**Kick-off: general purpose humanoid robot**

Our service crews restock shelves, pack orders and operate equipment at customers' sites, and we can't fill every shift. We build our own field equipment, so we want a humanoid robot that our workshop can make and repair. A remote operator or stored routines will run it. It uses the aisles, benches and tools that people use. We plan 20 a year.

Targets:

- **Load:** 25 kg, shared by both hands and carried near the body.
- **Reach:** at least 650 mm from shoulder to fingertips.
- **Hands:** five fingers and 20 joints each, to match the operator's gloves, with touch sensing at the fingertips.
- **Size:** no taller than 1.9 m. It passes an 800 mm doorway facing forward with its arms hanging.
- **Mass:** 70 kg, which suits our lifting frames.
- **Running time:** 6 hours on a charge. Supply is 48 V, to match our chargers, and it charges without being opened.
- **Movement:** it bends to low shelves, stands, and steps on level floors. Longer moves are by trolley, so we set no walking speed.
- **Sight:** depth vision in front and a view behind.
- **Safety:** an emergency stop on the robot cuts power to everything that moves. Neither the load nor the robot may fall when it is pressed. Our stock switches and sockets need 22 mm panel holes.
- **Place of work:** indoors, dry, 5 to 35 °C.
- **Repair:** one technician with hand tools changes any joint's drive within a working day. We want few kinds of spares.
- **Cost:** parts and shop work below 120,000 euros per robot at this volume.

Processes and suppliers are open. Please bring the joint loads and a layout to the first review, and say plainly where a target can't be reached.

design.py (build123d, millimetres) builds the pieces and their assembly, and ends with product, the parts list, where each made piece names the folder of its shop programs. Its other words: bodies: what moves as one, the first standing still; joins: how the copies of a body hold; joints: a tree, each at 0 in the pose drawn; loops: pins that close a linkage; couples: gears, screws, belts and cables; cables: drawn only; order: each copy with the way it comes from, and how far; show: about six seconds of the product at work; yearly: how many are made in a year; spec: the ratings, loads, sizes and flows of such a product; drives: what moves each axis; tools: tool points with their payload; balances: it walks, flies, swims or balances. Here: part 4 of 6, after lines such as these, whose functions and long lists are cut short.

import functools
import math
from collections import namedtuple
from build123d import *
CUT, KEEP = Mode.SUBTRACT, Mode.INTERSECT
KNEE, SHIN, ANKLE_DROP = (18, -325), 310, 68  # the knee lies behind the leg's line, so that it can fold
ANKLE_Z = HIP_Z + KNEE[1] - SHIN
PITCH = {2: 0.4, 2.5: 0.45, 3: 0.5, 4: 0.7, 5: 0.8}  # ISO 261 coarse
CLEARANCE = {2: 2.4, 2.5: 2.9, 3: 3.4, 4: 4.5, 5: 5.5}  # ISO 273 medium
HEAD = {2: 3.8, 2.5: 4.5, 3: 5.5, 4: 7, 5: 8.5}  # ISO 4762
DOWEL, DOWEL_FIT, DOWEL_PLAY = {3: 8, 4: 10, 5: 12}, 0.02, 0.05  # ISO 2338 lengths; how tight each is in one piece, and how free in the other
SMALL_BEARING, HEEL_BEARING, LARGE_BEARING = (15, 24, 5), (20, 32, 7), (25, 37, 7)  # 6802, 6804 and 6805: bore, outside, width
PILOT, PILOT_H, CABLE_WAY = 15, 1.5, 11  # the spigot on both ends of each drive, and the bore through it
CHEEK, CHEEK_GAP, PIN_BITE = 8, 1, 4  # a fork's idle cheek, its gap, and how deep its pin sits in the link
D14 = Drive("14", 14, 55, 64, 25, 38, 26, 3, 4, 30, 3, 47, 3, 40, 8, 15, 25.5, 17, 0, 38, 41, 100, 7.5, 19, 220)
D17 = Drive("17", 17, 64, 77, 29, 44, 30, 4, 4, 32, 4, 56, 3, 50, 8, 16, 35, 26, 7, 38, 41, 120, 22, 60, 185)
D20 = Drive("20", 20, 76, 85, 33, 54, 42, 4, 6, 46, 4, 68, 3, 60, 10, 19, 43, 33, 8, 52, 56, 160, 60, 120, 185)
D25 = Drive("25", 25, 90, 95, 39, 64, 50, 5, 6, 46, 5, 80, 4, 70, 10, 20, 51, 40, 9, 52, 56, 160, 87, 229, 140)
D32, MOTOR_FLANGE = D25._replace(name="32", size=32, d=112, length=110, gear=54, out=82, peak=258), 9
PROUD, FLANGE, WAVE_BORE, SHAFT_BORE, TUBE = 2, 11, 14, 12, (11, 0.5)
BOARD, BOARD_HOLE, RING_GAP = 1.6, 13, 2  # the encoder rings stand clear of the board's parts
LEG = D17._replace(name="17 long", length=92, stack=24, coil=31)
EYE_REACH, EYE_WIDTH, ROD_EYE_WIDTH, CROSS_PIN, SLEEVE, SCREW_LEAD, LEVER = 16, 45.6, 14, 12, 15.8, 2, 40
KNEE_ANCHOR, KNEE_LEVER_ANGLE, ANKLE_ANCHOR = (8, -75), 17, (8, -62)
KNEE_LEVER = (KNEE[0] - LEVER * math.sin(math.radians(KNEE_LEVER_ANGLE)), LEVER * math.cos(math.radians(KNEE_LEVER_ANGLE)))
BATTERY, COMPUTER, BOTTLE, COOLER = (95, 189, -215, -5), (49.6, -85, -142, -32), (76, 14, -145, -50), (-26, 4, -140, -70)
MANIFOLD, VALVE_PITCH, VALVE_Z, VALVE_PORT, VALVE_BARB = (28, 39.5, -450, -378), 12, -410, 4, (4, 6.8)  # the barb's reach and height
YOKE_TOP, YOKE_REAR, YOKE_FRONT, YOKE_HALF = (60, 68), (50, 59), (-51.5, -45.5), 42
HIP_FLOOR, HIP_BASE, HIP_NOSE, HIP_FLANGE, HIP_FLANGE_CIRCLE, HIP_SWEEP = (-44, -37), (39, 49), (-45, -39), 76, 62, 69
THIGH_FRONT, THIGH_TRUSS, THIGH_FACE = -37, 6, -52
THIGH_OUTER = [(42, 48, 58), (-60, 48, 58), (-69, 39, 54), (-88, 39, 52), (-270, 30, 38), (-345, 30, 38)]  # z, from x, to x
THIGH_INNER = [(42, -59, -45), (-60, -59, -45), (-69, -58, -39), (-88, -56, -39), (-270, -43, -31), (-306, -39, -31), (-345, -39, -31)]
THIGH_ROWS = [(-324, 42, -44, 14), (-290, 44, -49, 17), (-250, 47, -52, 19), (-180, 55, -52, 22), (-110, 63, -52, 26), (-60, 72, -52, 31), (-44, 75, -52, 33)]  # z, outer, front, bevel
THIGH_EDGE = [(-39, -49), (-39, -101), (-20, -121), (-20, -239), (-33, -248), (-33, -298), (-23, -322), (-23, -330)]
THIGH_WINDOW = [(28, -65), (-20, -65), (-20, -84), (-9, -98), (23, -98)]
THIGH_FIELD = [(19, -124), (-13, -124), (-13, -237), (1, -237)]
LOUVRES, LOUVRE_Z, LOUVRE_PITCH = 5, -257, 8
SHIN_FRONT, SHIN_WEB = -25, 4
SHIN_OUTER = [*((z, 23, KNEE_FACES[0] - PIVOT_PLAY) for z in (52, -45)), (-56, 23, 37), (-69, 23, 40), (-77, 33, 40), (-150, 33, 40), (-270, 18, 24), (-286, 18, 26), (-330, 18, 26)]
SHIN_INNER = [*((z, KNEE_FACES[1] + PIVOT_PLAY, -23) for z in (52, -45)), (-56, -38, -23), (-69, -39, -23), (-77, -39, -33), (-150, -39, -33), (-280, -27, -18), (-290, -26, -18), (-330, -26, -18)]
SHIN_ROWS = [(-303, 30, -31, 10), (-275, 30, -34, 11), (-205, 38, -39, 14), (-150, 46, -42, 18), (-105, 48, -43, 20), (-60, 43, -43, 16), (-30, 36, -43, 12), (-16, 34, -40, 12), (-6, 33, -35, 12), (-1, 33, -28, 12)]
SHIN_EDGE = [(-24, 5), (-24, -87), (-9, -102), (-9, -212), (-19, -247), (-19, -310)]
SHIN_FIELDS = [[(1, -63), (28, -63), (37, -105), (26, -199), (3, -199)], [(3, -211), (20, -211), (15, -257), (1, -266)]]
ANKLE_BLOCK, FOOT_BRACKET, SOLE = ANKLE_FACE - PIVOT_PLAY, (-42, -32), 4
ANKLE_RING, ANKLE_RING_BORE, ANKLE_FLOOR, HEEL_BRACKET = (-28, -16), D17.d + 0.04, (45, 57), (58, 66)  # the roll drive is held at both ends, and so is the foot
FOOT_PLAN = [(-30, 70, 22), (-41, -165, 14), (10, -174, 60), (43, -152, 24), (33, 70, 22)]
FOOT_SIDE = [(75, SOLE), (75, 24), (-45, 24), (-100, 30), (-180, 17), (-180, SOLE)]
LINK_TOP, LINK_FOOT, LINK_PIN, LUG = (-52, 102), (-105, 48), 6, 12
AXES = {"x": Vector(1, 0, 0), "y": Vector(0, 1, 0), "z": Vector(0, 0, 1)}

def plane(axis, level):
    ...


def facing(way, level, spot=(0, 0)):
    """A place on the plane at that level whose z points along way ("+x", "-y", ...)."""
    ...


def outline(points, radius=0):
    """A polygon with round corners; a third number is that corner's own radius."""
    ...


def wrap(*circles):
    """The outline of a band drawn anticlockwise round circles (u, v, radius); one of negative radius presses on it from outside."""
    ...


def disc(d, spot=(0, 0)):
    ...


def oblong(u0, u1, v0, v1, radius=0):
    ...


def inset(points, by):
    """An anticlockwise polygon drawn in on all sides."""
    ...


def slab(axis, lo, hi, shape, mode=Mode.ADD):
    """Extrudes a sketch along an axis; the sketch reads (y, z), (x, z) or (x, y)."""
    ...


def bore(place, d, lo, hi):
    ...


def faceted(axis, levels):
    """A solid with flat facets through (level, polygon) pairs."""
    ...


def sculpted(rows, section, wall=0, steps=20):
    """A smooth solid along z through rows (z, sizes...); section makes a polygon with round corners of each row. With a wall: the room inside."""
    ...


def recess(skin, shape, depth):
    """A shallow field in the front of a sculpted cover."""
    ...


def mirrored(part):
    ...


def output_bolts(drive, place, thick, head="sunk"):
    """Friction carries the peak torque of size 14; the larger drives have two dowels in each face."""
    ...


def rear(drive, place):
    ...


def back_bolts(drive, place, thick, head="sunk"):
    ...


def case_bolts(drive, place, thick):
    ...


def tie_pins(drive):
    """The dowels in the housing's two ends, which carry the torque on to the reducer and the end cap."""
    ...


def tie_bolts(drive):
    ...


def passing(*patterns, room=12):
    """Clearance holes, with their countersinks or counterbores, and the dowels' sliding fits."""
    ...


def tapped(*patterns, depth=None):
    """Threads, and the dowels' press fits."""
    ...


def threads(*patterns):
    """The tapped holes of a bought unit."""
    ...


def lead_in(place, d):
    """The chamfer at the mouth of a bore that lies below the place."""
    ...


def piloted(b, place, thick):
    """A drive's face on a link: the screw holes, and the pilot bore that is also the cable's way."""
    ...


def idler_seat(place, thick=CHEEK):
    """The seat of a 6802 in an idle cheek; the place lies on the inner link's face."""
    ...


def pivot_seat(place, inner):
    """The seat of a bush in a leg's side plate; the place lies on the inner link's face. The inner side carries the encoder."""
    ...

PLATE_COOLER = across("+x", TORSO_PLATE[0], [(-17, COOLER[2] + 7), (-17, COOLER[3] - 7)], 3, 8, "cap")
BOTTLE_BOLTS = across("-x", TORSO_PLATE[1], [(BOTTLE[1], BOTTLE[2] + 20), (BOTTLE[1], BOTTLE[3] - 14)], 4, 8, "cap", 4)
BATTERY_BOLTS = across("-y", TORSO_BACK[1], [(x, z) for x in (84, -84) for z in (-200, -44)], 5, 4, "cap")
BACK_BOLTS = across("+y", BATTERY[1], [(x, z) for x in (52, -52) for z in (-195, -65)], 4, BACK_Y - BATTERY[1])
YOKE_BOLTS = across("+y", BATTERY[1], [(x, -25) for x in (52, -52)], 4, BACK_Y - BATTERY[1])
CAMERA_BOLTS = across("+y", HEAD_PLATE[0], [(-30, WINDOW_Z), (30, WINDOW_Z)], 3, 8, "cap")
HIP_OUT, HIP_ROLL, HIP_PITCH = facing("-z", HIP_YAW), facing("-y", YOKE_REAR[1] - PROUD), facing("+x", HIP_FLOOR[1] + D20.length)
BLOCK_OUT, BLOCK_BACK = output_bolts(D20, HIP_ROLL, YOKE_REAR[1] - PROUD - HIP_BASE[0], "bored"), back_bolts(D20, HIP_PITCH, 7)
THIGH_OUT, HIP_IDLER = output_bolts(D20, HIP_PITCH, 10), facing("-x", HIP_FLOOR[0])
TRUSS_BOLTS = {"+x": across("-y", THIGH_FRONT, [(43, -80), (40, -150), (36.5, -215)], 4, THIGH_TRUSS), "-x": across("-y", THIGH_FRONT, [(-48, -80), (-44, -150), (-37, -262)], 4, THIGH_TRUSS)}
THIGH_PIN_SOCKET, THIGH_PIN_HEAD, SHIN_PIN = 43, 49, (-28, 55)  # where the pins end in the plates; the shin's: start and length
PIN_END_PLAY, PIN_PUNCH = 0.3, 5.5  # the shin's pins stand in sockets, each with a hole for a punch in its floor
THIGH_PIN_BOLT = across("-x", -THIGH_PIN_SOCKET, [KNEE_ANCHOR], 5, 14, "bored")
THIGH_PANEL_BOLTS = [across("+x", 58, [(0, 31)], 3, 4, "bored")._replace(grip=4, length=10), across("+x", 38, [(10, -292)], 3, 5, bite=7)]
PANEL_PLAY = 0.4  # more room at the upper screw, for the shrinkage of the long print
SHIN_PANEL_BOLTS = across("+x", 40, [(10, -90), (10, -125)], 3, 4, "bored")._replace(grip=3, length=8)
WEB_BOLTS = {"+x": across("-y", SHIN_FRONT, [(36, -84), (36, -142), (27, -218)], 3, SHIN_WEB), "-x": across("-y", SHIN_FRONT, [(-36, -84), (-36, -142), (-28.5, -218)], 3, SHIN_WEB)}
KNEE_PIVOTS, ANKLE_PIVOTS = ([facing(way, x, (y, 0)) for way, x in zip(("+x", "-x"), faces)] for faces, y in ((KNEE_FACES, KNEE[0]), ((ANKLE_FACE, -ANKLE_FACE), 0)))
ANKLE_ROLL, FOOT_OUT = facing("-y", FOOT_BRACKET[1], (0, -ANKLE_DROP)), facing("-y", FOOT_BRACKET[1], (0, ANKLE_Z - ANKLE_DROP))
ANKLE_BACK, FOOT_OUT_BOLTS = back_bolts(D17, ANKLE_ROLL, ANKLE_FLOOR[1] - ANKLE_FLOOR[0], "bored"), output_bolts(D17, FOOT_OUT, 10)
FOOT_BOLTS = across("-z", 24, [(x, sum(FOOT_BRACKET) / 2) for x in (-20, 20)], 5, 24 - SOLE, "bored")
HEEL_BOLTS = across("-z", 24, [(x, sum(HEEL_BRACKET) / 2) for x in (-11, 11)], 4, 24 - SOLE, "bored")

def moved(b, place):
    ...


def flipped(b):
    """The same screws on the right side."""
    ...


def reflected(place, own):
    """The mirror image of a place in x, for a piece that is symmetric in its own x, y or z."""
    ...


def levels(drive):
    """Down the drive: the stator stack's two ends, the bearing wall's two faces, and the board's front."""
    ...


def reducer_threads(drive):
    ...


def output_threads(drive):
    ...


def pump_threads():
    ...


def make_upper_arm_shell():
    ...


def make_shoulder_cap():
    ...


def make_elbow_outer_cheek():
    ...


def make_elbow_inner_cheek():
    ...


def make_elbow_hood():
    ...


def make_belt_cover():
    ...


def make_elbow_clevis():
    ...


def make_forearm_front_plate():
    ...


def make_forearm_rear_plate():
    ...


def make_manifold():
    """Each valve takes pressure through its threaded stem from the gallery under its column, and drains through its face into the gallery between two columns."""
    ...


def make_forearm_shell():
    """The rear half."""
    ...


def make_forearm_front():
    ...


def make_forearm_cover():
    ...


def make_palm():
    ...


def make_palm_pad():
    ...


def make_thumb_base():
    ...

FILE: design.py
def make_hip_block():
    with BuildPart() as block:
        slab("x", *HIP_FLOOR, wrap((0, 0, 34), (HIP_NOSE[0], 14.2, 0), (HIP_NOSE[0], -14.2, 0)))
        slab("x", *HIP_FLOOR, wrap((0, 0, 34), (HIP_BASE[1], -28, 0), (HIP_BASE[1], 28, 0)))
        slab("y", *HIP_BASE, wrap((0, 0, 28), (HIP_FLOOR[0], 28, 0), (HIP_FLOOR[0], -28, 0)))
        slab("y", HIP_BASE[1], YOKE_REAR[1] - PROUD, disc(D20.out))
        slab("y", *HIP_NOSE, wrap((0, 0, 14.2), (HIP_FLOOR[0], 14.2, 0), (HIP_FLOOR[0], -14.2, 0)))
        piloted(BLOCK_OUT, HIP_ROLL, 18)
        piloted(BLOCK_BACK, rear(D20, HIP_PITCH), 7)
        slab("y", HIP_NOSE[0], HIP_NOSE[1] - 1, disc(SMALL_BEARING[1]), CUT)
        slab("y", *HIP_NOSE, disc(SMALL_BEARING[1] - 3), CUT)
        lead_in(facing("-y", HIP_NOSE[0]), SMALL_BEARING[1])
        slab("y", *HIP_NOSE, disc(8, (-D20.circle / 2, 0)), CUT)  # the driver's way to one screw
        slab("y", HIP_BASE[0], YOKE_REAR[1], wrap((0, -20, 4), (0, 20, 4)), CUT)  # the cables' slot
    return block.part


def cranked(rows):
    """The front view of a side plate; its bends are rounded."""
    sides = [[Vector(row[k], row[0]) for row in rows] for k in (1, 2)]
    bends = [[(*tuple(b)[:2], 7 if a != b != c and (b - a).get_angle(c - b) > 8 else 0) for a, b, c in zip([side[0], *side], side, [*side[1:], side[-1]])] for side in sides]
    return outline(bends[0] + bends[1][::-1])


def thigh_plate(way, rows):
    slab("y", -45, 45, cranked(rows))
    slab("x", -70, 70, wrap((0, 0, 37), (THIGH_FRONT, -275, 0), (*KNEE, 17), (34, -110, 6)), KEEP)
    for field in ([(-24, -100), (26, -104), (-24, -152)], [(27, -118), (25, -214), (-22, -168)], [(-24, -182), (23, -228), (-24, -262)]):
        slab("x", -70, 70, outline(field, 5.5), CUT)
    pivot_seat(Pos(0, 0, KNEE[1]) * KNEE_PIVOTS[way == "-x"], way == "-x")
    slab("x", -THIGH_PIN_SOCKET, THIGH_PIN_HEAD, disc(CROSS_PIN, KNEE_ANCHOR), CUT)
    tapped(TRUSS_BOLTS[way])


@functools.cache
def make_thigh_outer_plate():
    with BuildPart() as plate:
        thigh_plate("+x", THIGH_OUTER)
        piloted(THIGH_OUT, HIP_PITCH, 10)
        slab("x", THIGH_PIN_HEAD, 70, disc(17, KNEE_ANCHOR), CUT)
        slab("x", THIGH_OUTER[0][1], THIGH_OUTER[0][2] - 6, oblong(-26, 24, -56, -33, 6.5), CUT)
        tapped(THIGH_PANEL_BOLTS[0], depth=10)
        tapped(THIGH_PANEL_BOLTS[1], depth=8)
    return plate.part


@functools.cache
def make_thigh_inner_plate():
    with BuildPart() as plate:
        thigh_plate("-x", THIGH_INNER)
        idler_seat(HIP_IDLER, 14)
        slab("x", THIGH_INNER[0][1] + 5, THIGH_INNER[0][2], oblong(-28, 27, -56, -19, 6.5), CUT)
        passing(THIGH_PIN_BOLT)
    return plate.part


@functools.cache
def make_thigh_truss():
    lo = THIGH_FRONT - THIGH_TRUSS
    with BuildPart() as truss:
        slab("y", lo, THIGH_FRONT, outline([(-58, -60), (-43, -272), (-33, -294), (22, -294), (41, -228), (49, -60)], 3))
        slab("y", lo, lo + 4, outline(THIGH_WINDOW, 4), CUT)
        slab("y", lo, THIGH_FRONT, outline([(-10, -124), (-10, -245), (22, -245), (28, -124)], 6), CUT)
        for k in range(5):  # the lattice along the inner side
            z, edge = -136 - 22 * k, -40 + 1.5 * k
            slab("y", lo, lo + 4.5, outline([(edge, z + 15), (edge, z - 15), (-18, z)] if k % 2 == 0 else [(-17, z + 15), (edge + 2, z), (-17, z - 15)], 2.2), CUT)
        passing(*TRUSS_BOLTS.values())
    return truss.part


def leg_section(outer, front, bevel):
    return [(-70, front, 0), (outer - bevel, front, 8), (outer, front + bevel * 0.45, 8), (outer, 70, 0), (-70, 70, 0)]


@functools.cache
def make_thigh_panel():
    skin, top = sculpted(THIGH_ROWS, leg_section), THIGH_ROWS[-1][0]
    with BuildPart() as panel:
        add(skin)
        add(Solid.make_loft([wrap((0, 0, 40.5 - by), (by - 40.5, top - 1, 0), (39 - by, top - 1, 0)).outer_wire().moved(plane("x", x).location) for x, by in ((46.5, 0), (60, 0), (70, 1), (74.5, 5))], ruled=True))  # the drum over the hip's bolts
        add(sculpted(THIGH_ROWS, leg_section, 3.5), mode=CUT)
        slab("x", 44, 69.5, wrap((0, 0, 37.6), (-37.6, top - 4, 0), (36.5, top - 4, 0)), CUT)
        slab("x", 44, 59, oblong(0, 60, -60, 60), CUT)
        slab("x", -80, 80, outline([(38, top), (42, -110), (30, -330), (80, -330), (80, top)]), CUT)
        slab("y", -60, 80, outline([(-80, 0), (-80, -330), *reversed(THIGH_EDGE), (-39, 0)]), CUT)
        slab("x", -80, 46.5, oblong(-60, 60, -52, 0), CUT)
        slab("x", -80, 43, disc(2 * HIP_SWEEP), CUT)
        for field, bevel in ((THIGH_WINDOW, 8), (THIGH_FIELD, 4)):
            slab("y", THIGH_FACE + 2, THIGH_FRONT - THIGH_TRUSS - 0.3, outline(inset(field, -bevel)))
        add(faceted("y", [(y, inset(THIGH_WINDOW, by)) for y, by in ((THIGH_FACE - 1, -8), (THIGH_FACE + 6, 0), (THIGH_FRONT, 0))]), mode=CUT)
        add(faceted("y", [(y, inset(THIGH_FIELD, by)) for y, by in ((THIGH_FACE - 1, -2), (THIGH_FACE + 4, 3))]), mode=CUT)
        for field in ([(52, -82), (58, -70), (53, -112), (47, -118)], [(46, -126), (51, -121), (45, -176), (34, -194)]):
            recess(skin, outline(field, 1), 1.2)
        for k in range(LOUVRES):
            z = LOUVRE_Z - LOUVRE_PITCH * k
            slab("y", -60, -30, oblong(-29, 5 - k, z - 2, z + 2, 1.5), CUT)
        add(Solid.make_cylinder(5.5, 15, Plane(THIGH_PANEL_BOLTS[0].seats[0])))
        add(Solid.make_cylinder(6, 4, Plane(THIGH_PANEL_BOLTS[1].seats[0])))
        passing(*THIGH_PANEL_BOLTS, room=20)
        upper = THIGH_PANEL_BOLTS[0]
        bore(upper.seats[0], CLEARANCE[3] + PANEL_PLAY, 0, upper.grip)
        bore(upper.seats[0], HEAD[3] + 0.5 + PANEL_PLAY, upper.grip, upper.grip + 20)
    return panel.part


def shin_plate(way, rows):
    slab("y", -45, 45, cranked(rows))
    slab("x", -70, 70, wrap((*KNEE_LEVER, 12), (SHIN_FRONT + 20, -30, 20), (SHIN_FRONT + 20, -255, 20), (0, -SHIN, 17), (-30, -120, 60), (KNEE[0], 0, 16)), KEEP)
    slab("x", -70, 70, outline([(-14, -165), (-8, -255), (8, -255), (14, -165)], 6), CUT)
    slab("x", -70, 70, disc(CROSS_PIN, (KNEE[0], 0)), CUT)
    for spot in (KNEE_LEVER, ANKLE_ANCHOR):
        slab("x", SHIN_PIN[0] - PIN_END_PLAY, sum(SHIN_PIN), disc(CROSS_PIN, spot), CUT)
        slab("x", -70, 70, disc(PIN_PUNCH, spot), CUT)
    pivot_seat(Pos(0, 0, -SHIN) * ANKLE_PIVOTS[way == "-x"], way == "-x")
    tapped(WEB_BOLTS[way])


@functools.cache
def make_shin_outer_plate():
    with BuildPart() as plate:
        shin_plate("+x", SHIN_OUTER)
        tapped(SHIN_PANEL_BOLTS, depth=7)
    return plate.part


@functools.cache
def make_shin_inner_plate():
    with BuildPart() as plate:
        shin_plate("-x", SHIN_INNER)
    return plate.part


@functools.cache
def make_shin_web():
    with BuildPart() as web:
        slab("y", SHIN_FRONT - SHIN_WEB, SHIN_FRONT, outline([(-40, -74), (-40, -150), (-30, -250), (24, -250), (30, -226), (39.6, -150), (40, -74)], 3))
        slab("y", SHIN_FRONT - SHIN_WEB, SHIN_FRONT, outline([(-4, -92), (-4, -228), (16, -228), (25, -145), (25, -92)], 6), CUT)
        passing(*WEB_BOLTS.values())
    return web.part


@functools.cache
def make_shin_panel():
    skin = sculpted(SHIN_ROWS, leg_section, steps=40)
    with BuildPart() as panel:
        add(skin)
        add(sculpted(SHIN_ROWS, leg_section, 3, steps=40), mode=CUT)
        slab("x", -80, 80, outline([(-14, 10), (-14, -22), (8, -34), (34, -100), (16, -310), (80, -310), (80, 10)]), CUT)
        slab("y", -60, 80, outline([(-80, 5), (-80, -310), *reversed(SHIN_EDGE)]), CUT)
        for field in SHIN_FIELDS:
            recess(skin, outline(field, 2), 1.5)
        for seat in SHIN_PANEL_BOLTS.seats:
            add(Solid.make_cylinder(5.5, 6, Plane(seat)))
        passing(SHIN_PANEL_BOLTS)
    return panel.part


def make_ankle_block():
    """A ring round the roll drive's reducer, a floor behind its end cap, and a journal for the heel's bearing."""
    low = D17.d / 2 + 0.5 - ANKLE_DROP
    with BuildPart() as block:
        slab("x", -ANKLE_BLOCK, ANKLE_BLOCK, wrap((0, 0, 15), (ANKLE_RING[0], low, 0), (ANKLE_FLOOR[1], low, 0), (LEVER, 0, 11)))
        for span, r in ((ANKLE_RING, D17.d / 2 + 3), (ANKLE_FLOOR, 25)):
            slab("y", *span, wrap((0, -ANKLE_DROP, r), (ANKLE_BLOCK, low, 0), (-ANKLE_BLOCK, low, 0)))
        slab("y", *ANKLE_RING, disc(ANKLE_RING_BORE, (0, -ANKLE_DROP)), CUT)
        lead_in(facing("-y", ANKLE_RING[0], (0, -ANKLE_DROP)), ANKLE_RING_BORE)
        slab("y", ANKLE_FLOOR[1], HEEL_BRACKET[0], disc(HEEL_BEARING[0] + 2.4, (0, -ANKLE_DROP)))
        slab("y", HEEL_BRACKET[0], HEEL_BRACKET[0] + HEEL_BEARING[2], disc(HEEL_BEARING[0] - 0.04, (0, -ANKLE_DROP)))
        slab("z", -14, 20, oblong(-ROD_EYE_WIDTH / 2 - 0.1, ROD_EYE_WIDTH / 2 + 0.1, 14, 60, 3.2), CUT)
        slab("x", -ANKLE_BLOCK, ANKLE_BLOCK, wrap((-6, -22, 6.5), (34, -23, 6.5)), CUT)
        for y, d in ((0, CROSS_PIN), (LEVER, CROSS_PIN - DOWEL_FIT)):
            slab("x", -ANKLE_BLOCK, ANKLE_BLOCK, disc(d, (y, 0)), CUT)
        passing(ANKLE_BACK)
        bore(rear(D17, ANKLE_ROLL), PILOT, 0, 30)
    return block.part


def make_heel_bracket():
    axis = ANKLE_Z - ANKLE_DROP
    with BuildPart() as bracket:
        slab("y", *HEEL_BRACKET, wrap((0, axis, 21), (-18, 24, 0), (18, 24, 0)))
        slab("y", HEEL_BRACKET[0], HEEL_BRACKET[0] + HEEL_BEARING[2], disc(HEEL_BEARING[1], (0, axis)), CUT)
        slab("y", *HEEL_BRACKET, disc(HEEL_BEARING[1] - 3, (0, axis)), CUT)
        lead_in(facing("-y", HEEL_BRACKET[0], (0, axis)), HEEL_BEARING[1])
        tapped(HEEL_BOLTS)
    return bracket.part


def make_foot_bracket():
    axis = ANKLE_Z - ANKLE_DROP
    with BuildPart() as bracket:
        slab("y", *FOOT_BRACKET, wrap((0, axis, 31), (-33, 24, 0), (33, 24, 0)))
        slab("x", -LUG / 2, LUG / 2, wrap((*LINK_TOP, 8), (LINK_TOP[0] - 2, axis + 27, 4), (FOOT_BRACKET[1], axis + 23, 0), (FOOT_BRACKET[1] - 6, LINK_TOP[1] + 2, 6)))
        slab("x", -LUG / 2, LUG / 2, disc(LINK_PIN + 0.05, LINK_TOP), CUT)
        piloted(FOOT_OUT_BOLTS, FOOT_OUT, 10)
        tapped(FOOT_BOLTS)
    return bracket.part


def instep(y):
    """A point on the top of the foot."""
    (a, u), (b, v) = next(pair for pair in zip(FOOT_SIDE[1:], FOOT_SIDE[2:]) if pair[1][0] <= y)
    return y, u + (v - u) * (y - a) / (b - a)


@functools.cache
def make_foot():
    y, z = LINK_FOOT
    with BuildPart() as foot:
        slab("z", SOLE, 40, outline(FOOT_PLAN))
        slab("x", -50, 50, outline(FOOT_SIDE), KEEP)
        slab("x", -LUG / 2, LUG / 2, outline([(y - 20, SOLE), (y + 20, SOLE), instep(y + 20), (*instep(y + 8), 5), (y + 8, z + 8, 7.9), (y - 8, z + 8, 7.9), (*instep(y - 8), 5), instep(y - 20)]))
        slab("x", -LUG / 2, LUG / 2, disc(LINK_PIN + 0.05, LINK_FOOT), CUT)
        for lo, hi, top, half in ((-156, -122, 16, 35), (-117, -48, 21, 33), (-26, 52, 21, 28.5)):  # pockets above the sole
            slab("z", SOLE, top, oblong(1 - half, 1 + half, lo, hi, 9), CUT)
        passing(FOOT_BOLTS, HEEL_BOLTS)
    return foot.part


def make_sole():
    with BuildPart() as sole:
        slab("z", -SOLE / 2, SOLE / 2, outline(FOOT_PLAN))
    return sole.part


def make_ankle_link():
    """Along x, from its lower pin."""
    length = math.dist(LINK_TOP, LINK_FOOT)
    with BuildPart() as link:
        slab("y", -13.5, 13.5, wrap((0, 0, 7), (length, 0, 7)))
        slab("y", -18, 18, disc(18))
        for lo, hi in ((-12, 17), (length - 17, length + 12)):
            slab("y", -LUG / 2 - 0.1, LUG / 2 + 0.1, oblong(lo, hi, -12, 12), CUT)
        for x in (0, length):
            slab("y", -18, 18, disc(LINK_PIN, (x, 0)), CUT)
    return link.part


# ======== The right side
def make_right_elbow_outer_cheek():
    return mirrored(make_elbow_outer_cheek())


def make_right_elbow_inner_cheek():
    return mirrored(make_elbow_inner_cheek())


def make_right_elbow_clevis():
    return mirrored(make_elbow_clevis())


def make_right_forearm_front_plate():
    return mirrored(make_forearm_front_plate())


def make_right_forearm_rear_plate():
    return mirrored(make_forearm_rear_plate())


def make_right_manifold():
    return mirrored(make_manifold())


def make_right_palm():
    return mirrored(make_palm())


def make_right_thumb_base():
    return mirrored(make_thumb_base())


def make_right_thigh_outer_plate():
    return mirrored(make_thigh_outer_plate())


def make_right_thigh_inner_plate():
    return mirrored(make_thigh_inner_plate())


def make_right_thigh_truss():
    return mirrored(make_thigh_truss())


def make_right_shin_web():
    return mirrored(make_shin_web())


def make_right_shin_outer_plate():
    return mirrored(make_shin_outer_plate())


def make_right_shin_inner_plate():
    return mirrored(make_shin_inner_plate())


def make_right_foot():
    return mirrored(make_foot())


def make_right_upper_arm_shell():
    return mirrored(make_upper_arm_shell())


def make_right_shoulder_cap():
    return mirrored(make_shoulder_cap())


def make_right_elbow_hood():
    return mirrored(make_elbow_hood())


def make_right_belt_cover():
    return mirrored(make_belt_cover())


def make_right_forearm_shell():
    return mirrored(make_forearm_shell())


def make_right_forearm_front():
    return mirrored(make_forearm_front())


def make_right_palm_pad():
    return mirrored(make_palm_pad())


def make_right_thigh_panel():
    return mirrored(make_thigh_panel())


def make_right_shin_panel():
    return mirrored(make_shin_panel())


def make_right_forearm_cover():
    return mirrored(make_forearm_cover())


# ======== The pieces
AL, STRONG_AL, STEEL, NYLON = "aluminium 6061-T6", "aluminium 7075-T6", "stainless steel 303", "PA12"
SHAFT_STEEL, GEAR_STEEL = "hardened shaft steel", "alloy steel 42CrMo4"
SILVER, BLACK, ORANGE, ORANGE_PAINT, GREY, DARK = "aluminium", "#18181a anodised aluminium", "#e08a28 anodised aluminium", "#e08a28 paint", "#5c5e62 paint", "#3a3a3c paint"
PAINTED, MATT, SMOKY, TINTED = "#a9abb0 metallic paint", "#161618 plastic", "#3a2622 clear plastic", "#141416 plastic"


def made(folder, material, finish):
    return {"folder": folder, "material": material, "finish": finish}


def bought(name, finish, grams, material, **more):
    return {"bought": name, "finish": finish, "grams": grams, "material": material, **more}


def stem(d, length):
    return [{"male": True, "d": d, "pitch": PITCH[d], "from": [0, 0, 0], "to": [0, 0, -length]}]


def reducer_name(drive):
    return f"strain wave reducer {drive.size}, {drive.ratio} to 1, sealed unit with crossed roller output bearing"


def motor_name(drive):
    return f"frameless torque motor {drive.stator} x {drive.stack}, bore {drive.bore}, 48 V, with thermistor"


PUSH_CYLINDER, PULL_CYLINDER, SPREAD_CYLINDER = (f"miniature hydraulic cylinder, bore 7, stroke 11, 70 bar, single-acting with return spring and magnetic piston, {kind}" for kind in ("pushing, side port", "pulling, side port", "pushing, hose tail"))
PANEL_THREAD = [{"male": True, "d": 22, "pitch": 1, "from": [0, 0, 0], "to": [0, 0, -40]}]
TOOTH_BRAKE = "spring-applied tooth brake 2 N m, 24 V 5 W, bore 15"  # holds 6 kN at the rod
THRUST_UNIT = "ball screw thrust unit 12 x 2, stroke 80, 6 kN, with bushed rod eye"

PIECES = {
    "Housing 14": made("housing_14", AL, BLACK),
    "End cap 14": made("end_cap_14", AL, BLACK),
    "Rotor shaft 14": made("rotor_shaft_14", STRONG_AL, SILVER),
    "Cable tube 14": made("cable_tube_14", "stainless steel 304", "steel"),
    "Housing 17": made("housing_17", AL, BLACK),
    "End cap 17": made("end_cap_17", AL, BLACK),
    "Rotor shaft 17": made("rotor_shaft_17", STRONG_AL, SILVER),
    "Cable tube 17": made("cable_tube_17", "stainless steel 304", "steel"),
    "Housing 17 long": made("housing_17_long", AL, BLACK),
    "Rotor shaft 17 long": made("rotor_shaft_17_long", STRONG_AL, SILVER),
    "Housing 20": made("housing_20", AL, BLACK),
    "End cap 20": made("end_cap_20", AL, BLACK),
    "Rotor shaft 20": made("rotor_shaft_20", STRONG_AL, SILVER),
    "Cable tube 20": made("cable_tube_20", "stainless steel 304", "steel"),
    "Housing 25": made("housing_25", AL, BLACK),
    "End cap 25": made("end_cap_25", AL, BLACK),
    "Rotor shaft 25": made("rotor_shaft_25", STRONG_AL, SILVER),
    "Cable tube 25": made("cable_tube_25", "stainless steel 304", "steel"),
    "Cable tube 32": made("cable_tube_32", "stainless steel 304", "steel"),
    "Driver board 41": made("driver_board_41", "FR4", "green"),
    "Driver board 56": made("driver_board_56", "FR4", "green"),
    "Drive eye": made("drive_eye", STRONG_AL, BLACK),
    "Idler pin": made("idler_pin", STEEL, "steel"),
    "Long cross pin": made("long_cross_pin", SHAFT_STEEL, "steel"),
    "Knee axle": made("knee_axle", SHAFT_STEEL, "steel"),
    "Ankle axle": made("ankle_axle", SHAFT_STEEL, "steel"),
    "Spacer sleeve": made("spacer_sleeve", AL, BLACK),
    "Hip collar": made("hip_collar", AL, ORANGE),
    "Forearm collar": made("forearm_collar", AL, SILVER),
    "Neck ring": made("neck_ring", AL, ORANGE),
    "Pelvis beam": made("pelvis_beam", AL, BLACK),
    "Waist ring": made("waist_ring", AL, ORANGE),
    "Hip cap": made("hip_cap", AL, ORANGE),
    "Waist base": made("waist_base", STRONG_AL, BLACK),
    "Waist drive cheek": made("waist_drive_cheek", AL, ORANGE),
    "Waist idle cheek": made("waist_idle_cheek", AL, ORANGE),
    "Waist link": made("waist_link", STRONG_AL, BLACK),
    "Spine bracket": made("spine_bracket", AL, BLACK),
    "Neck deck": made("neck_deck", AL, BLACK),
    "Battery tray": made("battery_tray", AL, BLACK),
    "Pump plate": made("pump_plate", AL, ORANGE),
    "Neck fork": made("neck_fork", AL, SILVER),
    "Neck cheek": made("neck_cheek", AL, SILVER),
    "Throat plate": made("throat_plate", AL, SILVER),
    "Neck link": made("neck_link", AL, BLACK),
    "Head plate": made("head_plate", AL, BLACK),
    "Head frame": made("head_frame", AL, SILVER),
    "Camera bezel": made("camera_bezel", AL, SILVER),
    "Elbow bridge": made("elbow_bridge", AL, BLACK),
    "Elbow pinion": made("elbow_pinion", GEAR_STEEL, "blackened steel"),
    "Elbow gear": made("elbow_gear", GEAR_STEEL, "blackened steel"),
    "Elbow hub": made("elbow_hub", AL, SILVER),
    "Wrist drive pulley": made("wrist_drive_pulley", AL, ORANGE),
    "Wrist pulley": made("wrist_pulley", AL, BLACK),
    "Wrist ring": made("wrist_ring", AL, ORANGE),
    "Wrist cross": made("wrist_cross", STRONG_AL, BLACK),
    "Wrist input shaft": made("wrist_input_shaft", GEAR_STEEL, "blackened steel"),
    "Wrist axle": made("wrist_axle", GEAR_STEEL, "blackened steel"),
    "Hip flange": made("hip_flange", AL, SILVER),
    "Ankle link": made("ankle_link", AL, ORANGE),
    "Knuckle": made("knuckle", STRONG_AL, BLACK),
    "Proximal": made("proximal", STRONG_AL, SILVER),
    "Middle": made("middle", STRONG_AL, SILVER),
    "Distal": made("distal", STRONG_AL, SILVER),
    "Torso plate": made("torso_plate", AL, BLACK),
    "Shoulder bracket": made("shoulder_bracket", AL, BLACK),
    "Upper arm link": made("upper_arm_link", AL, SILVER),
    "Upper arm cheek": made("upper_arm_cheek", AL, SILVER),
    "Forearm top": made("forearm_top", AL, SILVER),
    "Hip yoke": made("hip_yoke", STRONG_AL, BLACK),
    "Hip front plate": made("hip_front_plate", AL, BLACK),
    "Hip block": made("hip_block", AL, BLACK),
    "Ankle block": made("ankle_block", AL, BLACK),
    "Foot bracket": made("foot_bracket", AL, GREY),
    "Heel bracket": made("heel_bracket", AL, GREY),
    "Left elbow outer cheek": made("left_elbow_outer_cheek", AL, SILVER),
    "Right elbow outer cheek": made("right_elbow_outer_cheek", AL, SILVER),
    "Left elbow inner cheek": made("left_elbow_inner_cheek", AL, BLACK),
    "Right elbow inner cheek": made("right_elbow_inner_cheek", AL, BLACK),
    "Left elbow clevis": made("left_elbow_clevis", AL, SILVER),
    "Right elbow clevis": made("right_elbow_clevis", AL, SILVER),
    "Left forearm front plate": made("left_forearm_front_plate", AL, BLACK),
    "Right forearm front plate": made("right_forearm_front_plate", AL, BLACK),
    "Left forearm rear plate": made("left_forearm_rear_plate", AL, BLACK),
    "Right forearm rear plate": made("right_forearm_rear_plate", AL, BLACK),
    "Left manifold": made("left_manifold", AL, SILVER),
    "Right manifold": made("right_manifold", AL, SILVER),
    "Left palm": made("left_palm", AL, BLACK),
    "Right palm": made("right_palm", AL, BLACK),
    "Left thumb base": made("left_thumb_base", AL, BLACK),
    "Right thumb base": made("right_thumb_base", AL, BLACK),
    "Left thigh outer plate": made("left_thigh_outer_plate", AL, BLACK),
    "Right thigh outer plate": made("right_thigh_outer_plate", AL, BLACK),
    "Left thigh inner plate": made("left_thigh_inner_plate", AL, BLACK),
    "Right thigh inner plate": made("right_thigh_inner_plate", AL, BLACK),
    "Left thigh truss": made("left_thigh_truss", AL, BLACK),
    "Right thigh truss": made("right_thigh_truss", AL, BLACK),
    "Left shin web": made("left_shin_web", AL, BLACK),
    "Right shin web": made("right_shin_web", AL, BLACK),
    "Left shin outer plate": made("left_shin_outer_plate", AL, BLACK),
    "Right shin outer plate": made("right_shin_outer_plate", AL, BLACK),
    "Left shin inner plate": made("left_shin_inner_plate", AL, BLACK),
    "Right shin inner plate": made("right_shin_inner_plate", AL, BLACK),
    "Left foot": made("left_foot", AL, DARK),
    "Right foot": made("right_foot", AL, DARK),
    "Pelvis pan": made("pelvis_pan", NYLON, MATT),
    "Waist cradle": made("waist_cradle", NYLON, PAINTED),
    "Abdomen disc": made("abdomen_disc", NYLON, DARK),
    "Abdomen rim": made("abdomen_rim", NYLON, PAINTED),
    "Spine cover": made("spine_cover", NYLON, MATT),
    "Abdomen tab": made("abdomen_tab", NYLON, ORANGE_PAINT),
    "Chest plate": made("chest_plate", NYLON, PAINTED),
    "Back cover": made("back_cover", NYLON, MATT),
    "Yoke cover": made("yoke_cover", NYLON, MATT),
    "Brow bar": made("brow_bar", NYLON, MATT),
    "Brow block": made("brow_block", NYLON, ORANGE_PAINT),
    "Skull": made("skull", NYLON, MATT),
    "Hand cover": made("hand_cover", NYLON, PAINTED),
    "Shoulder arc": made("shoulder_arc", NYLON, ORANGE_PAINT),
    "Left upper arm shell": made("left_upper_arm_shell", NYLON, PAINTED),
    "Right upper arm shell": made("right_upper_arm_shell", NYLON, PAINTED),
    "Left shoulder cap": made("left_shoulder_cap", NYLON, PAINTED),
    "Right shoulder cap": made("right_shoulder_cap", NYLON, PAINTED),
    "Left elbow hood": made("left_elbow_hood", NYLON, PAINTED),
    "Right elbow hood": made("right_elbow_hood", NYLON, PAINTED),
    "Left belt cover": made("left_belt_cover", NYLON, MATT),
    "Right belt cover": made("right_belt_cover", NYLON, MATT),
    "Left forearm shell": made("left_forearm_shell", NYLON, PAINTED),
    "Right forearm shell": made("right_forearm_shell", NYLON, PAINTED),
    "Left forearm front": made("left_forearm_front", NYLON, PAINTED),
    "Right forearm front": made("right_forearm_front", NYLON, PAINTED),
    "Left palm pad": made("left_palm_pad", NYLON, MATT),
    "Right palm pad": made("right_palm_pad", NYLON, MATT),
    "Left thigh panel": made("left_thigh_panel", NYLON, GREY),
    "Right thigh panel": made("right_thigh_panel", NYLON, GREY),
    "Left shin panel": made("left_shin_panel", NYLON, GREY),
    "Right shin panel": made("right_shin_panel", NYLON, GREY),
    "Left forearm cover": made("left_forearm_cover", "resin", SMOKY),
    "Right forearm cover": made("right_forearm_cover", "resin", SMOKY),
    "Visor": made("visor", "resin", TINTED),
    "Light diffuser": made("light_diffuser", "resin", "#f0d8ff plastic"),
    "Sole": made("sole", "rubber", "black rubber"),
    "Power board": made("power_board", "FR4", "green"),
    "Light board": made("light_board", "FR4", "white"),
    "Valve board": made("valve_board", "FR4", "green"),
    "Forearm post": made("forearm_post", AL, SILVER),
    "Reducer case 14": bought(reducer_name(D14), "blackened steel", 190, "alloy steel", threads=threads(*reducer_threads(D14))),
    "Reducer output 14": bought(reducer_name(D14), "steel", 110, "alloy steel", threads=threads(output_threads(D14))),
    "Wave generator 14": bought(reducer_name(D14), "steel", 25, "bearing steel"),
    "Stator 14": bought(motor_name(D14), "copper", 70, "silicon steel and copper"),
    "Rotor 14": bought(motor_name(D14), "nickel", 22, "steel"),
    "Reducer case 17": bought(reducer_name(D17), "blackened steel", 270, "alloy steel", threads=threads(*reducer_threads(D17))),
    "Reducer output 17": bought(reducer_name(D17), "steel", 160, "alloy steel", threads=threads(output_threads(D17))),
    "Wave generator 17": bought(reducer_name(D17), "steel", 40, "bearing steel"),
    "Stator 17": bought(motor_name(D17), "copper", 83, "silicon steel and copper"),
    "Rotor 17": bought(motor_name(D17), "nickel", 33, "steel"),
    "Brake coil 17": bought("spring-applied brake 0.6 N m, 24 V 5 W, bore 15", "zinc steel", 45, "steel"),
    "Brake disc 17": bought("spring-applied brake 0.6 N m, 24 V 5 W, bore 15", "steel", 8, "steel"),
    "Stator 17 long": bought(motor_name(LEG), "copper", 205, "silicon steel and copper"),
    "Rotor 17 long": bought(motor_name(LEG), "nickel", 78, "steel"),
    "Brake coil 17 long": bought(TOOTH_BRAKE, "zinc steel", 45, "steel"),
    "Brake disc 17 long": bought(TOOTH_BRAKE, "steel", 8, "steel"),
    "Reducer case 20": bought(reducer_name(D20), "blackened steel", 430, "alloy steel", threads=threads(*reducer_threads(D20))),
    "Reducer output 20": bought(reducer_name(D20), "steel", 270, "alloy steel", threads=threads(output_threads(D20))),
    "Wave generator 20": bought(reducer_name(D20), "steel", 60, "bearing steel"),
    "Stator 20": bought(motor_name(D20), "copper", 138, "silicon steel and copper"),
    "Rotor 20": bought(motor_name(D20), "nickel", 54, "steel"),
    "Brake coil 20": bought("spring-applied brake 0.8 N m, 24 V 5 W, bore 15", "zinc steel", 120, "steel"),
    "Brake disc 20": bought("spring-applied brake 0.8 N m, 24 V 5 W, bore 15", "steel", 8, "steel"),
    "Reducer case 25": bought(reducer_name(D25), "blackened steel", 720, "alloy steel", threads=threads(*reducer_threads(D25))),
    "Reducer output 25": bought(reducer_name(D25), "steel", 450, "alloy steel", threads=threads(output_threads(D25))),
    "Wave generator 25": bought(reducer_name(D25), "steel", 110, "bearing steel"),
    "Stator 25": bought(motor_name(D25), "copper", 192, "silicon steel and copper"),
    "Rotor 25": bought(motor_name(D25), "nickel", 72, "steel"),
    "Brake coil 25": bought("spring-applied brake 2 N m, 24 V 5 W, bore 15", "zinc steel", 140, "steel"),
    "Brake disc 25": bought("spring-applied brake 2 N m, 24 V 5 W, bore 15", "steel", 8, "steel"),
    "Reducer case 32": bought(reducer_name(D32), "blackened steel", 1790, "alloy steel", threads=threads(*reducer_threads(D32))),
    "Reducer output 32": bought(reducer_name(D32), "steel", 540, "alloy steel", threads=threads(output_threads(D32))),
    "Wave generator 32": bought(reducer_name(D32), "steel", 220, "bearing steel"),
    "Rotor encoder ring": bought("encoder magnet ring 29 x 15, sintered NdFeB on a steel hub, 10 pole pairs, axial", "#404040 paint", 5, "steel"),
    "Output encoder ring": bought("encoder magnet ring 19 x 11, absolute", "#404040 paint", 1.1, "steel"),
    "Bearing 6802 inner ring": {"bought": "BEARING 6802"},
    "Bearing 6802 outer ring": {"bought": "BEARING 6802"},
    "Bearing 6804 inner ring": {"bought": "BEARING 6804"},
    "Bearing 6804 outer ring": {"bought": "BEARING 6804"},
    "Bearing 6805 inner ring": {"bought": "BEARING 6805"},

    "Bearing 6805 outer ring": {"bought": "BEARING 6805"},
    "Ball screw case": bought(THRUST_UNIT, BLACK, 260, "aluminium", threads=threads(tie_bolts(LEG))),
    "Ball screw spindle": bought(THRUST_UNIT, "steel", 105, "bearing steel"),
    "Ball screw rod": bought(THRUST_UNIT, "chrome", 120, "steel"),
    "Flanged bush": bought("flanged wrapped bush ISO 3547, 12 x 14 x 7, PTFE-lined", "bronze", 3.5, "bronze"),
    "Magnet screw": bought("encoder magnet in a flanged screw M5", "steel", 5, "stainless steel", threads=stem(5, 10)),
    "Pivot encoder": bought("absolute on-axis magnetic encoder, 14 bit, PWM output, 3.3 V 0.05 W", MATT, 3, "PBT"),
    "Inertial unit": bought("inertial measuring unit, 6 axes, CAN, 12 V 0.5 W", MATT, 20, "aluminium"),
    "Battery": bought("lithium-ion battery 48 V 2000 Wh with protection board, thermistor, switch input and charging port", "#24282e plastic", 11000, "cells in an aluminium case", threads=threads(BATTERY_BOLTS, BACK_BOLTS, YOKE_BOLTS)),
    "Computer": bought("embedded GPU computer with heat sink, fan and wireless links, 12 V 40 W", "aluminium", 620, "aluminium"),
    "Contactor": bought("DC contactor 48 V 80 A with auxiliary contact, coil 24 V", "black plastic", 110, "PBT"),
    "Pump": bought("hydraulic pump unit 48 V 200 W, 70 bar, with filter and relief valve", BLACK, 1150, "aluminium", threads=threads(*pump_threads())),
    "Accumulator": bought("hydraulic accumulator 0.07 l, 70 bar, with bracket", "steel", 420, "steel", threads=threads(moved(BOTTLE_BOLTS, Pos(0, -BOTTLE[1])))),
    "Reservoir": bought("spring-loaded oil reservoir 0.09 l, with bracket", "steel", 260, "steel", threads=threads(moved(BOTTLE_BOLTS, Pos(0, -BOTTLE[1])))),
    "Oil cooler": bought("oil cooler with fan 60 mm, 12 V 2 W", "aluminium", 210, "aluminium", threads=threads(PLATE_COOLER, flipped(PLATE_COOLER))),
    "Board spacer": bought("spacer sleeve 3.2 x 6 x 8", "aluminium", 0.5, "aluminium"),
    "Stop button": bought("short emergency stop switch for a 22 mm hole, two opening contacts", "red plastic", 45, "PA6", threads=PANEL_THREAD),
    "Main switch": bought("rotary switch for a 22 mm hole, off, on and sprung start, 60 V 1 A", "black plastic", 35, "PA6", threads=PANEL_THREAD),
    "Charge inlet": bought("keyed panel socket for a 22 mm hole, 4 poles, 60 V 20 A", "black plastic", 25, "PA6", threads=PANEL_THREAD),
    "Stop button nut": bought("panel nut M22 x 1", "black plastic", 3, "PA6", threads=[{"male": False, "d": 22, "pitch": 1, "from": [0, 0, 0], "to": [0, 0, 5]}]),
    "Camera": bought("camera module with M12 lens, 5 V 1 W", "#0a0a10 plastic", 6, "aluminium"),
    "Depth camera": bought("depth camera with colour and two infrared imagers, 5 V 4 W", "#08080a plastic", 190, "aluminium", threads=threads(CAMERA_BOLTS)),
    "Short wrist belt": bought("polyurethane timing belt 5M, carbon cord, 8 wide, endless, 280 long", "black rubber", 8, "rubber", flexible=True),
    "Long wrist belt": bought("polyurethane timing belt 5M, carbon cord, 8 wide, endless, 415 long", "black rubber", 11, "rubber", flexible=True),
    "Tension roller hub": bought("belt tension roller 14 x 8 on an eccentric hub", "steel", 5, "steel"),
    "Tension roller": bought("belt tension roller 14 x 8 on an eccentric hub", "steel", 4, "steel"),
    "Mitre gear": bought("mitre gear module 2, 20 teeth, case-hardened, 15 N m, short hub, bore 12 with keyway", "blackened steel", 55, "case-hardened steel"),
    "Parallel key": bought("parallel key DIN6885 A 4 x 4 x 8, steel C45", "steel", 0.9, "steel"),
    "Pilot bush": bought("flanged wrapped bush ISO 3547, 8 x 10 x 7.5, PTFE-lined", "bronze", 2.3, "bronze"),
    "Valve": bought("miniature three-way proportional valve with face seals, two normally closed nozzles (fill, drain), 70 bar, 24 V 0.2 W", "brass", 4, "stainless steel", threads=stem(VALVE_PORT, 3)),
    "Screw plug": bought("screw plug M4 with thread sealant", "steel", 0.3, "stainless steel", threads=stem(VALVE_PORT, 4.2)),
    "Hose nipple": bought("crimp nipple M4 with bonded seal, for 2.5 hose, 70 bar", "steel", 1, "stainless steel", threads=stem(VALVE_PORT, 4)),
    "Hose elbow": bought("crimp swivel elbow M3 with bonded seal, for 1.6 hose, 70 bar", "steel", 0.6, "stainless steel", threads=stem(3, 2.7)),
    "Port plug": bought("expanding sealing plug 1.5 x 2", "steel", 0.03, "stainless steel"),
    "Finger cylinder": bought(PUSH_CYLINDER, "steel", 3.5, "stainless steel"),
    "Finger piston": bought(PUSH_CYLINDER, "chrome", 2, "stainless steel"),
    "Base cylinder": bought(PULL_CYLINDER, "steel", 3.5, "stainless steel"),
    "Base piston": bought(PULL_CYLINDER, "chrome", 2, "stainless steel"),
    "Spread cylinder": bought(SPREAD_CYLINDER, "steel", 3.5, "stainless steel"),
    "Spread piston": bought(SPREAD_CYLINDER, "chrome", 2, "stainless steel"),
    "Stroke sensor": bought("linear Hall position sensor for a magnetic piston, I2C, 3.3 V", "black plastic", 0.1, "epoxy"),
    "Piston pin": {"bought": "ISO2338 2.5x16"},
    "Fingertip pad": bought("tactile sensor array in a silicone fingertip pad", "black rubber", 2, "silicone"),
    "Finger pin": {"bought": "ISO2338 3x18"},
    "Dowel 3x8": {"bought": "ISO2338 3x8"},
    "Dowel 4x10": {"bought": "ISO2338 4x10"},
    "Dowel 5x12": {"bought": "ISO2338 5x12"},
    "Lever pin": bought("hardened dowel pin 12 m6 x 32, steel, ISO 8734", "steel", 28, "hardened steel"),
    "Short cross pin": bought("hardened dowel pin 12 m6 x 55, steel, ISO 8734", "steel", 48, "hardened steel"),
    "Upper link pin": {"bought": "ISO2338 6x26"},
    "Lower link pin": {"bought": "ISO2338 6x35"},
    "Insert M2": {"bought": "INSERT M2x3"},
    "Insert M3": {"bought": "INSERT M3x4"},
    "Cap screw M2x4": {"bought": "ISO4762 M2x4", "finish": "blackened steel"},
    "Cap screw M2x5": {"bought": "ISO4762 M2x5", "finish": "blackened steel"},
    "Cap screw M3x8": {"bought": "ISO4762 M3x8", "finish": "blackened steel"},
    "Cap screw M3x10": {"bought": "ISO4762 M3x10", "finish": "blackened steel"},
    "Cap screw M3x12": {"bought": "ISO4762 M3x12", "finish": "blackened steel"},
    "Cap screw M3x14": {"bought": "ISO4762 M3x14", "finish": "blackened steel"},
    "Cap screw M3x16": {"bought": "ISO4762 M3x16", "finish": "blackened steel"},
    "Cap screw M3x40": {"bought": "ISO4762 M3x40", "finish": "blackened steel"},
    "Cap screw M3x50": {"bought": "ISO4762 M3x50", "finish": "blackened steel"},
    "Cap screw M3x55": {"bought": "ISO4762 M3x55", "finish": "blackened steel"},
    "Cap screw M3x65": {"bought": "ISO4762 M3x65", "finish": "blackened steel"},
    "Cap screw M4x12": {"bought": "ISO4762 M4x12", "finish": "blackened steel"},
    "Cap screw M4x14": {"bought": "ISO4762 M4x14", "finish": "blackened steel"},
    "Cap screw M4x16": {"bought": "ISO4762 M4x16", "finish": "blackened steel"},
    "Cap screw M4x20": {"bought": "ISO4762 M4x20", "finish": "blackened steel"},
    "Cap screw M4x22": {"bought": "ISO4762 M4x22", "finish": "blackened steel"},
    "Cap screw M4x25": {"bought": "ISO4762 M4x25", "finish": "blackened steel"},
    "Cap screw M4x60": {"bought": "ISO4762 M4x60", "finish": "blackened steel"},
    "Cap screw M5x14": {"bought": "ISO4762 M5x14", "finish": "blackened steel"},
    "Cap screw M5x16": {"bought": "ISO4762 M5x16", "finish": "blackened steel"},
    "Cap screw M5x18": {"bought": "ISO4762 M5x18", "finish": "blackened steel"},
    "Cap screw M5x20": {"bought": "ISO4762 M5x20", "finish": "blackened steel"},
    "Cap screw M5x22": {"bought": "ISO4762 M5x22", "finish": "blackened steel"},
    "Sunk screw M2.5x8": {"bought": "ISO10642 M2.5x8", "finish": "blackened steel"},
    "Sunk screw M3x10": {"bought": "ISO10642 M3x10", "finish": "blackened steel"},
    "Sunk screw M3x12": {"bought": "ISO10642 M3x12", "finish": "blackened steel"},
    "Sunk screw M3x14": {"bought": "ISO10642 M3x14", "finish": "blackened steel"},
    "Sunk screw M3x16": {"bought": "ISO10642 M3x16", "finish": "blackened steel"},
    "Sunk screw M4x10": {"bought": "ISO10642 M4x10", "finish": "blackened steel"},
    "Sunk screw M4x12": {"bought": "ISO10642 M4x12", "finish": "blackened steel"},
    "Sunk screw M4x14": {"bought": "ISO10642 M4x14", "finish": "blackened steel"},
    "Sunk screw M4x16": {"bought": "ISO10642 M4x16", "finish": "blackened steel"},
    "Sunk screw M4x20": {"bought": "ISO10642 M4x20", "finish": "blackened steel"},
    "Sunk screw M5x16": {"bought": "ISO10642 M5x16", "finish": "blackened steel"},
    "Sunk screw M5x18": {"bought": "ISO10642 M5x18", "finish": "blackened steel"},
}
# Pieces that serve on both sides are symmetric in their own y, or in the axis named here
OWN_SYMMETRY = {"Torso plate": "x", "Shoulder bracket": "z", "Upper arm link": "x", "Upper arm cheek": "x", "Forearm top": "x", "Hip yoke": "x", "Hip front plate": "x", "Hip block": "z", "Ankle block": "x", "Foot bracket": "x", "Heel bracket": "x", "Short wrist belt": "z", "Long wrist belt": "z", "Shoulder arc": "x", "Sole": "z", "Valve board": "x", "Wrist cross": "z"}


# ======== Putting it together
PLACES, BODIES, JOINS, JOINTS, COUPLES, LOOPS, DRIVEN, CABLES, TOOLS = {}, {"pelvis": []}, [], [], [], [], [], [], []
SEATS = {}  # where each motor sits
BLACK_CABLE, RED_CABLE, HOSE = "black rubber", "#a01818 plastic", "#30302c plastic"


class Bench:
    """A link's frame on the left or the right side, and the steps of the order that are done there."""

    def __init__(self, frame=Location(), side=1, steps=None):
        self.frame, self.side, self.steps = frame, side, [] if steps is None else steps

    def at(self, place):
        return Bench(self.frame * place, self.side, self.steps)

    def aside(self):
        return Bench(self.frame, self.side)

    def point(self, *p):
        x, y, z = (self.frame * Pos(*p)).position
        return [round(v, 4) for v in (self.side * x, y, z)]

    def way(self, way, turning=False):
        way = AXES[way[1]] * (1 if way[0] == "+" else -1) if isinstance(way, str) else Vector(way).normalized()
        x, y, z = (self.frame * Pos(way)).position - self.frame.position
        return [round(v * (self.side if turning else 1), 6) for v in (self.side * x, y, z)]

    def add(self, piece, body, place=Location()):
        own = OWN_SYMMETRY.get(piece, "y")
        if (handed := f"{'Left' if self.side > 0 else 'Right'} {piece.lower()}") in PIECES:
            piece, own = handed, "x"
        PLACES.setdefault(piece, []).append(self.frame * place if self.side > 0 else reflected(self.frame * place, own))
        BODIES.setdefault(body, []).append(copy := f"{piece}-{len(PLACES[piece])}")
        return copy

    def step(self, copies, way=None, travel=60):
        self.steps.append({"put": copies, **({"from": self.way(way), "travel": travel} if way else {})})

    def put(self, piece, body, way=None, travel=60, place=Location(), **joins):
        self.step([copy := self.add(piece, body, place)], way, travel)
        JOINS.extend([copy, other, how] for how, other in joins.items())
        return copy

    def fit(self, group, name, way, travel=120):
        self.steps.append({"group": name, "steps": group.steps})
        self.step(["@" + name], way, travel)

    def screw(self, body, *patterns):
        for b in patterns:
            name, ways = f"{'Sunk screw' if b.head == 'sunk' else 'Cap screw'} M{b.d}x{b.length}", {}
            for seat in b.seats:
                ways.setdefault(tuple(round(v, 6) for v in Plane(seat).z_dir), []).append(self.add(name, body, seat * Pos(0, 0, b.grip)))
            for way, copies in ways.items():
                self.step(copies, way, b.length + 25)

    def dowels(self, body, host, *patterns):
        for b in patterns:
            ways = {}
            for seat in b.pins:
                ways.setdefault(tuple(round(v, 6) for v in Plane(seat).z_dir), []).append(self.add(f"Dowel {b.d}x{DOWEL[b.d]}", body, seat * Pos(0, 0, -DOWEL[b.d] / 2)))
            for way, copies in ways.items():
                self.step(copies, way, DOWEL[b.d])
                JOINS.extend([copy, host, "press"] for copy in copies)

    def inserts(self, body, b, host):
        for seat in b.seats:
            self.put(f"Insert M{b.d}", body, tuple(Plane(seat).z_dir), 15, seat, press=host)

    def joint(self, name, on, moves, limits=None, kind="hinge", axis="+z", at=(0, 0, 0), **more):
        JOINTS.append({"name": name, "type": kind, "on": on, "moves": moves, "at": self.point(*at), "axis": self.way(axis, kind == "hinge"), **({"range": list(limits)} if limits else {}), **more})

    def bearing(self, outer_body, inner_body, way, place, size="6802", **joins):
        rings = [self.add(f"Bearing {size} outer ring", outer_body, place), self.add(f"Bearing {size} inner ring", inner_body, place)]
        self.step(rings, way, 60)
        JOINS.extend([ring, joins[key], "press"] for ring, key in zip(rings, ("seat", "shaft")) if key in joins)
        return rings

    def idler(self, place, cheek, cheek_body, link, link_body, pin="Idler pin"):
        """A bearing in a fork's idle cheek, and the pin that is set into it and into the link with retaining compound, so that no press loads the balls."""
        here = self.at(place)
        _, inner = here.bearing(cheek_body, link_body, "+z", Pos(0, 0, CHEEK_GAP + 1), seat=cheek)
        JOINS.append([here.put(pin, link_body, "+z", 30, glue=link), inner, "glue"])


def motor(bench, drive, name, body):
    """Housing, motor, brake and rotor encoder; gives the rotor shaft and the drive's two electric parts."""
    n, rotor_body, (_, _, wall, _, board) = drive.name, name + " rotor", levels(drive)
    housing, SEATS[name] = bench.put(f"Housing {n}", body), (bench, drive, body)
    bench.dowels(body, housing, tie_pins(drive))
    stator = bench.put(f"Stator {n}", body, "+z", glue=housing)
    spindle = bench.aside()
    shaft = spindle.put(f"Rotor shaft {n}", rotor_body)
    rotor = spindle.put(f"Rotor {n}", rotor_body, "+z", glue=shaft)
    front_ring, _ = spindle.bearing(body, rotor_body, "+z", Pos(0, 0, -drive.gear - 1.5), shaft=shaft)
    spindle.bearing(body, rotor_body, "-z", Pos(0, 0, wall - 5), shaft=shaft)  # its outer ring floats in the housing
    bench.fit(spindle, name + " spindle", "+z", 85)
    if drive.brake:
        brake = [bench.add(f"Brake coil {n}", body), bench.add(f"Brake disc {n}", rotor_body)]
        bench.step(brake, "-z", 40)
        JOINS.extend([[brake[0], housing, "glue"], [brake[1], shaft, "glue"]])
    bench.put("Rotor encoder ring", rotor_body, "-z", 30, Pos(0, 0, board + RING_GAP), glue=shaft)
    bench.joint(rotor_body, body, rotor_body)
    return housing, shaft, front_ring, [stator, rotor]


def close_drive(bench, drive, body, housing):
    board = levels(drive)[4]
    bench.put(f"Driver board {drive.board}", body, "-z", 20, Pos(0, 0, board) * Rot(180, 0, 0), glue=housing)
    cap = bench.put(f"End cap {drive.size}", body, "-z", 20, Pos(0, 0, D17.length - LEG.length if drive is LEG else 0))
    bench.screw(body, tie_bolts(drive))
    return cap


def rotary(bench, drive, place, name, body, out_body, limits, way, axis="+z", reverse=False, joint=True, lean=0, by_case=False):
    """Builds a drive aside and fits it; body carries it, by its end cap or its reducer's case, and out_body its output."""
    n, unit = drive.size, bench.at(place).aside()
    core = D25 if drive is D32 else drive
    behind = unit.at(Pos(0, 0, core.gear - drive.gear))
    housing, shaft, bearing, electric = motor(behind, core, name, body)
    case, output, wave = unit.add(f"Reducer case {n}", body), unit.add(f"Reducer output {n}", out_body, Rot(0, 0, lean)), unit.add(f"Wave generator {n}", name + " rotor")
    if drive is D14:
        unit.step([case, output, wave], "+z", 30)
    else:  # the output takes its dowels on an anvil that reaches it through the wave generator's bore, before the shaft is in it
        reducer = unit.aside()
        reducer.step([output, case, wave])
        reducer.dowels(out_body, output, output_bolts(drive, Rot(0, 0, lean), 10))
        unit.fit(reducer, name + " reducer", "+z", 30)
    JOINS.extend([[wave, shaft, "press"], [bearing, case, "glue"]])  # the standing ring slides into its seat with anaerobic retaining compound, so that no press loads the balls
    tube = unit.put(f"Cable tube {n}", out_body, "+z", drive.length + 5, Pos(0, 0, levels(drive)[4] + 1.5), glue=output)
    unit.put("Output encoder ring", out_body, "-z", 30, Pos(0, 0, levels(drive)[4] + RING_GAP), glue=tube)
    cap = close_drive(behind, core, body, housing)
    unit.dowels(body, *((case, case_bolts(drive, Location(), 8)) if by_case else (cap, back_bolts(drive, Location(), 8))))
    bench.fit(unit, name + " drive", way, drive.length + 60)
    if joint:
        bench.joint(name, *((out_body, body) if reverse else (body, out_body)), limits, axis=axis, at=tuple(place.position))
        DRIVEN.append({"joint": name, "by": electric, "rated": drive.rated, "peak": drive.peak, "speed": drive.speed, "brake": bool(drive.brake)})
    COUPLES.append({"follows": name + " rotor", "drive": name if joint else out_body, "ratio": -drive.ratio, "between": [wave, output], "unit": True})
    return electric
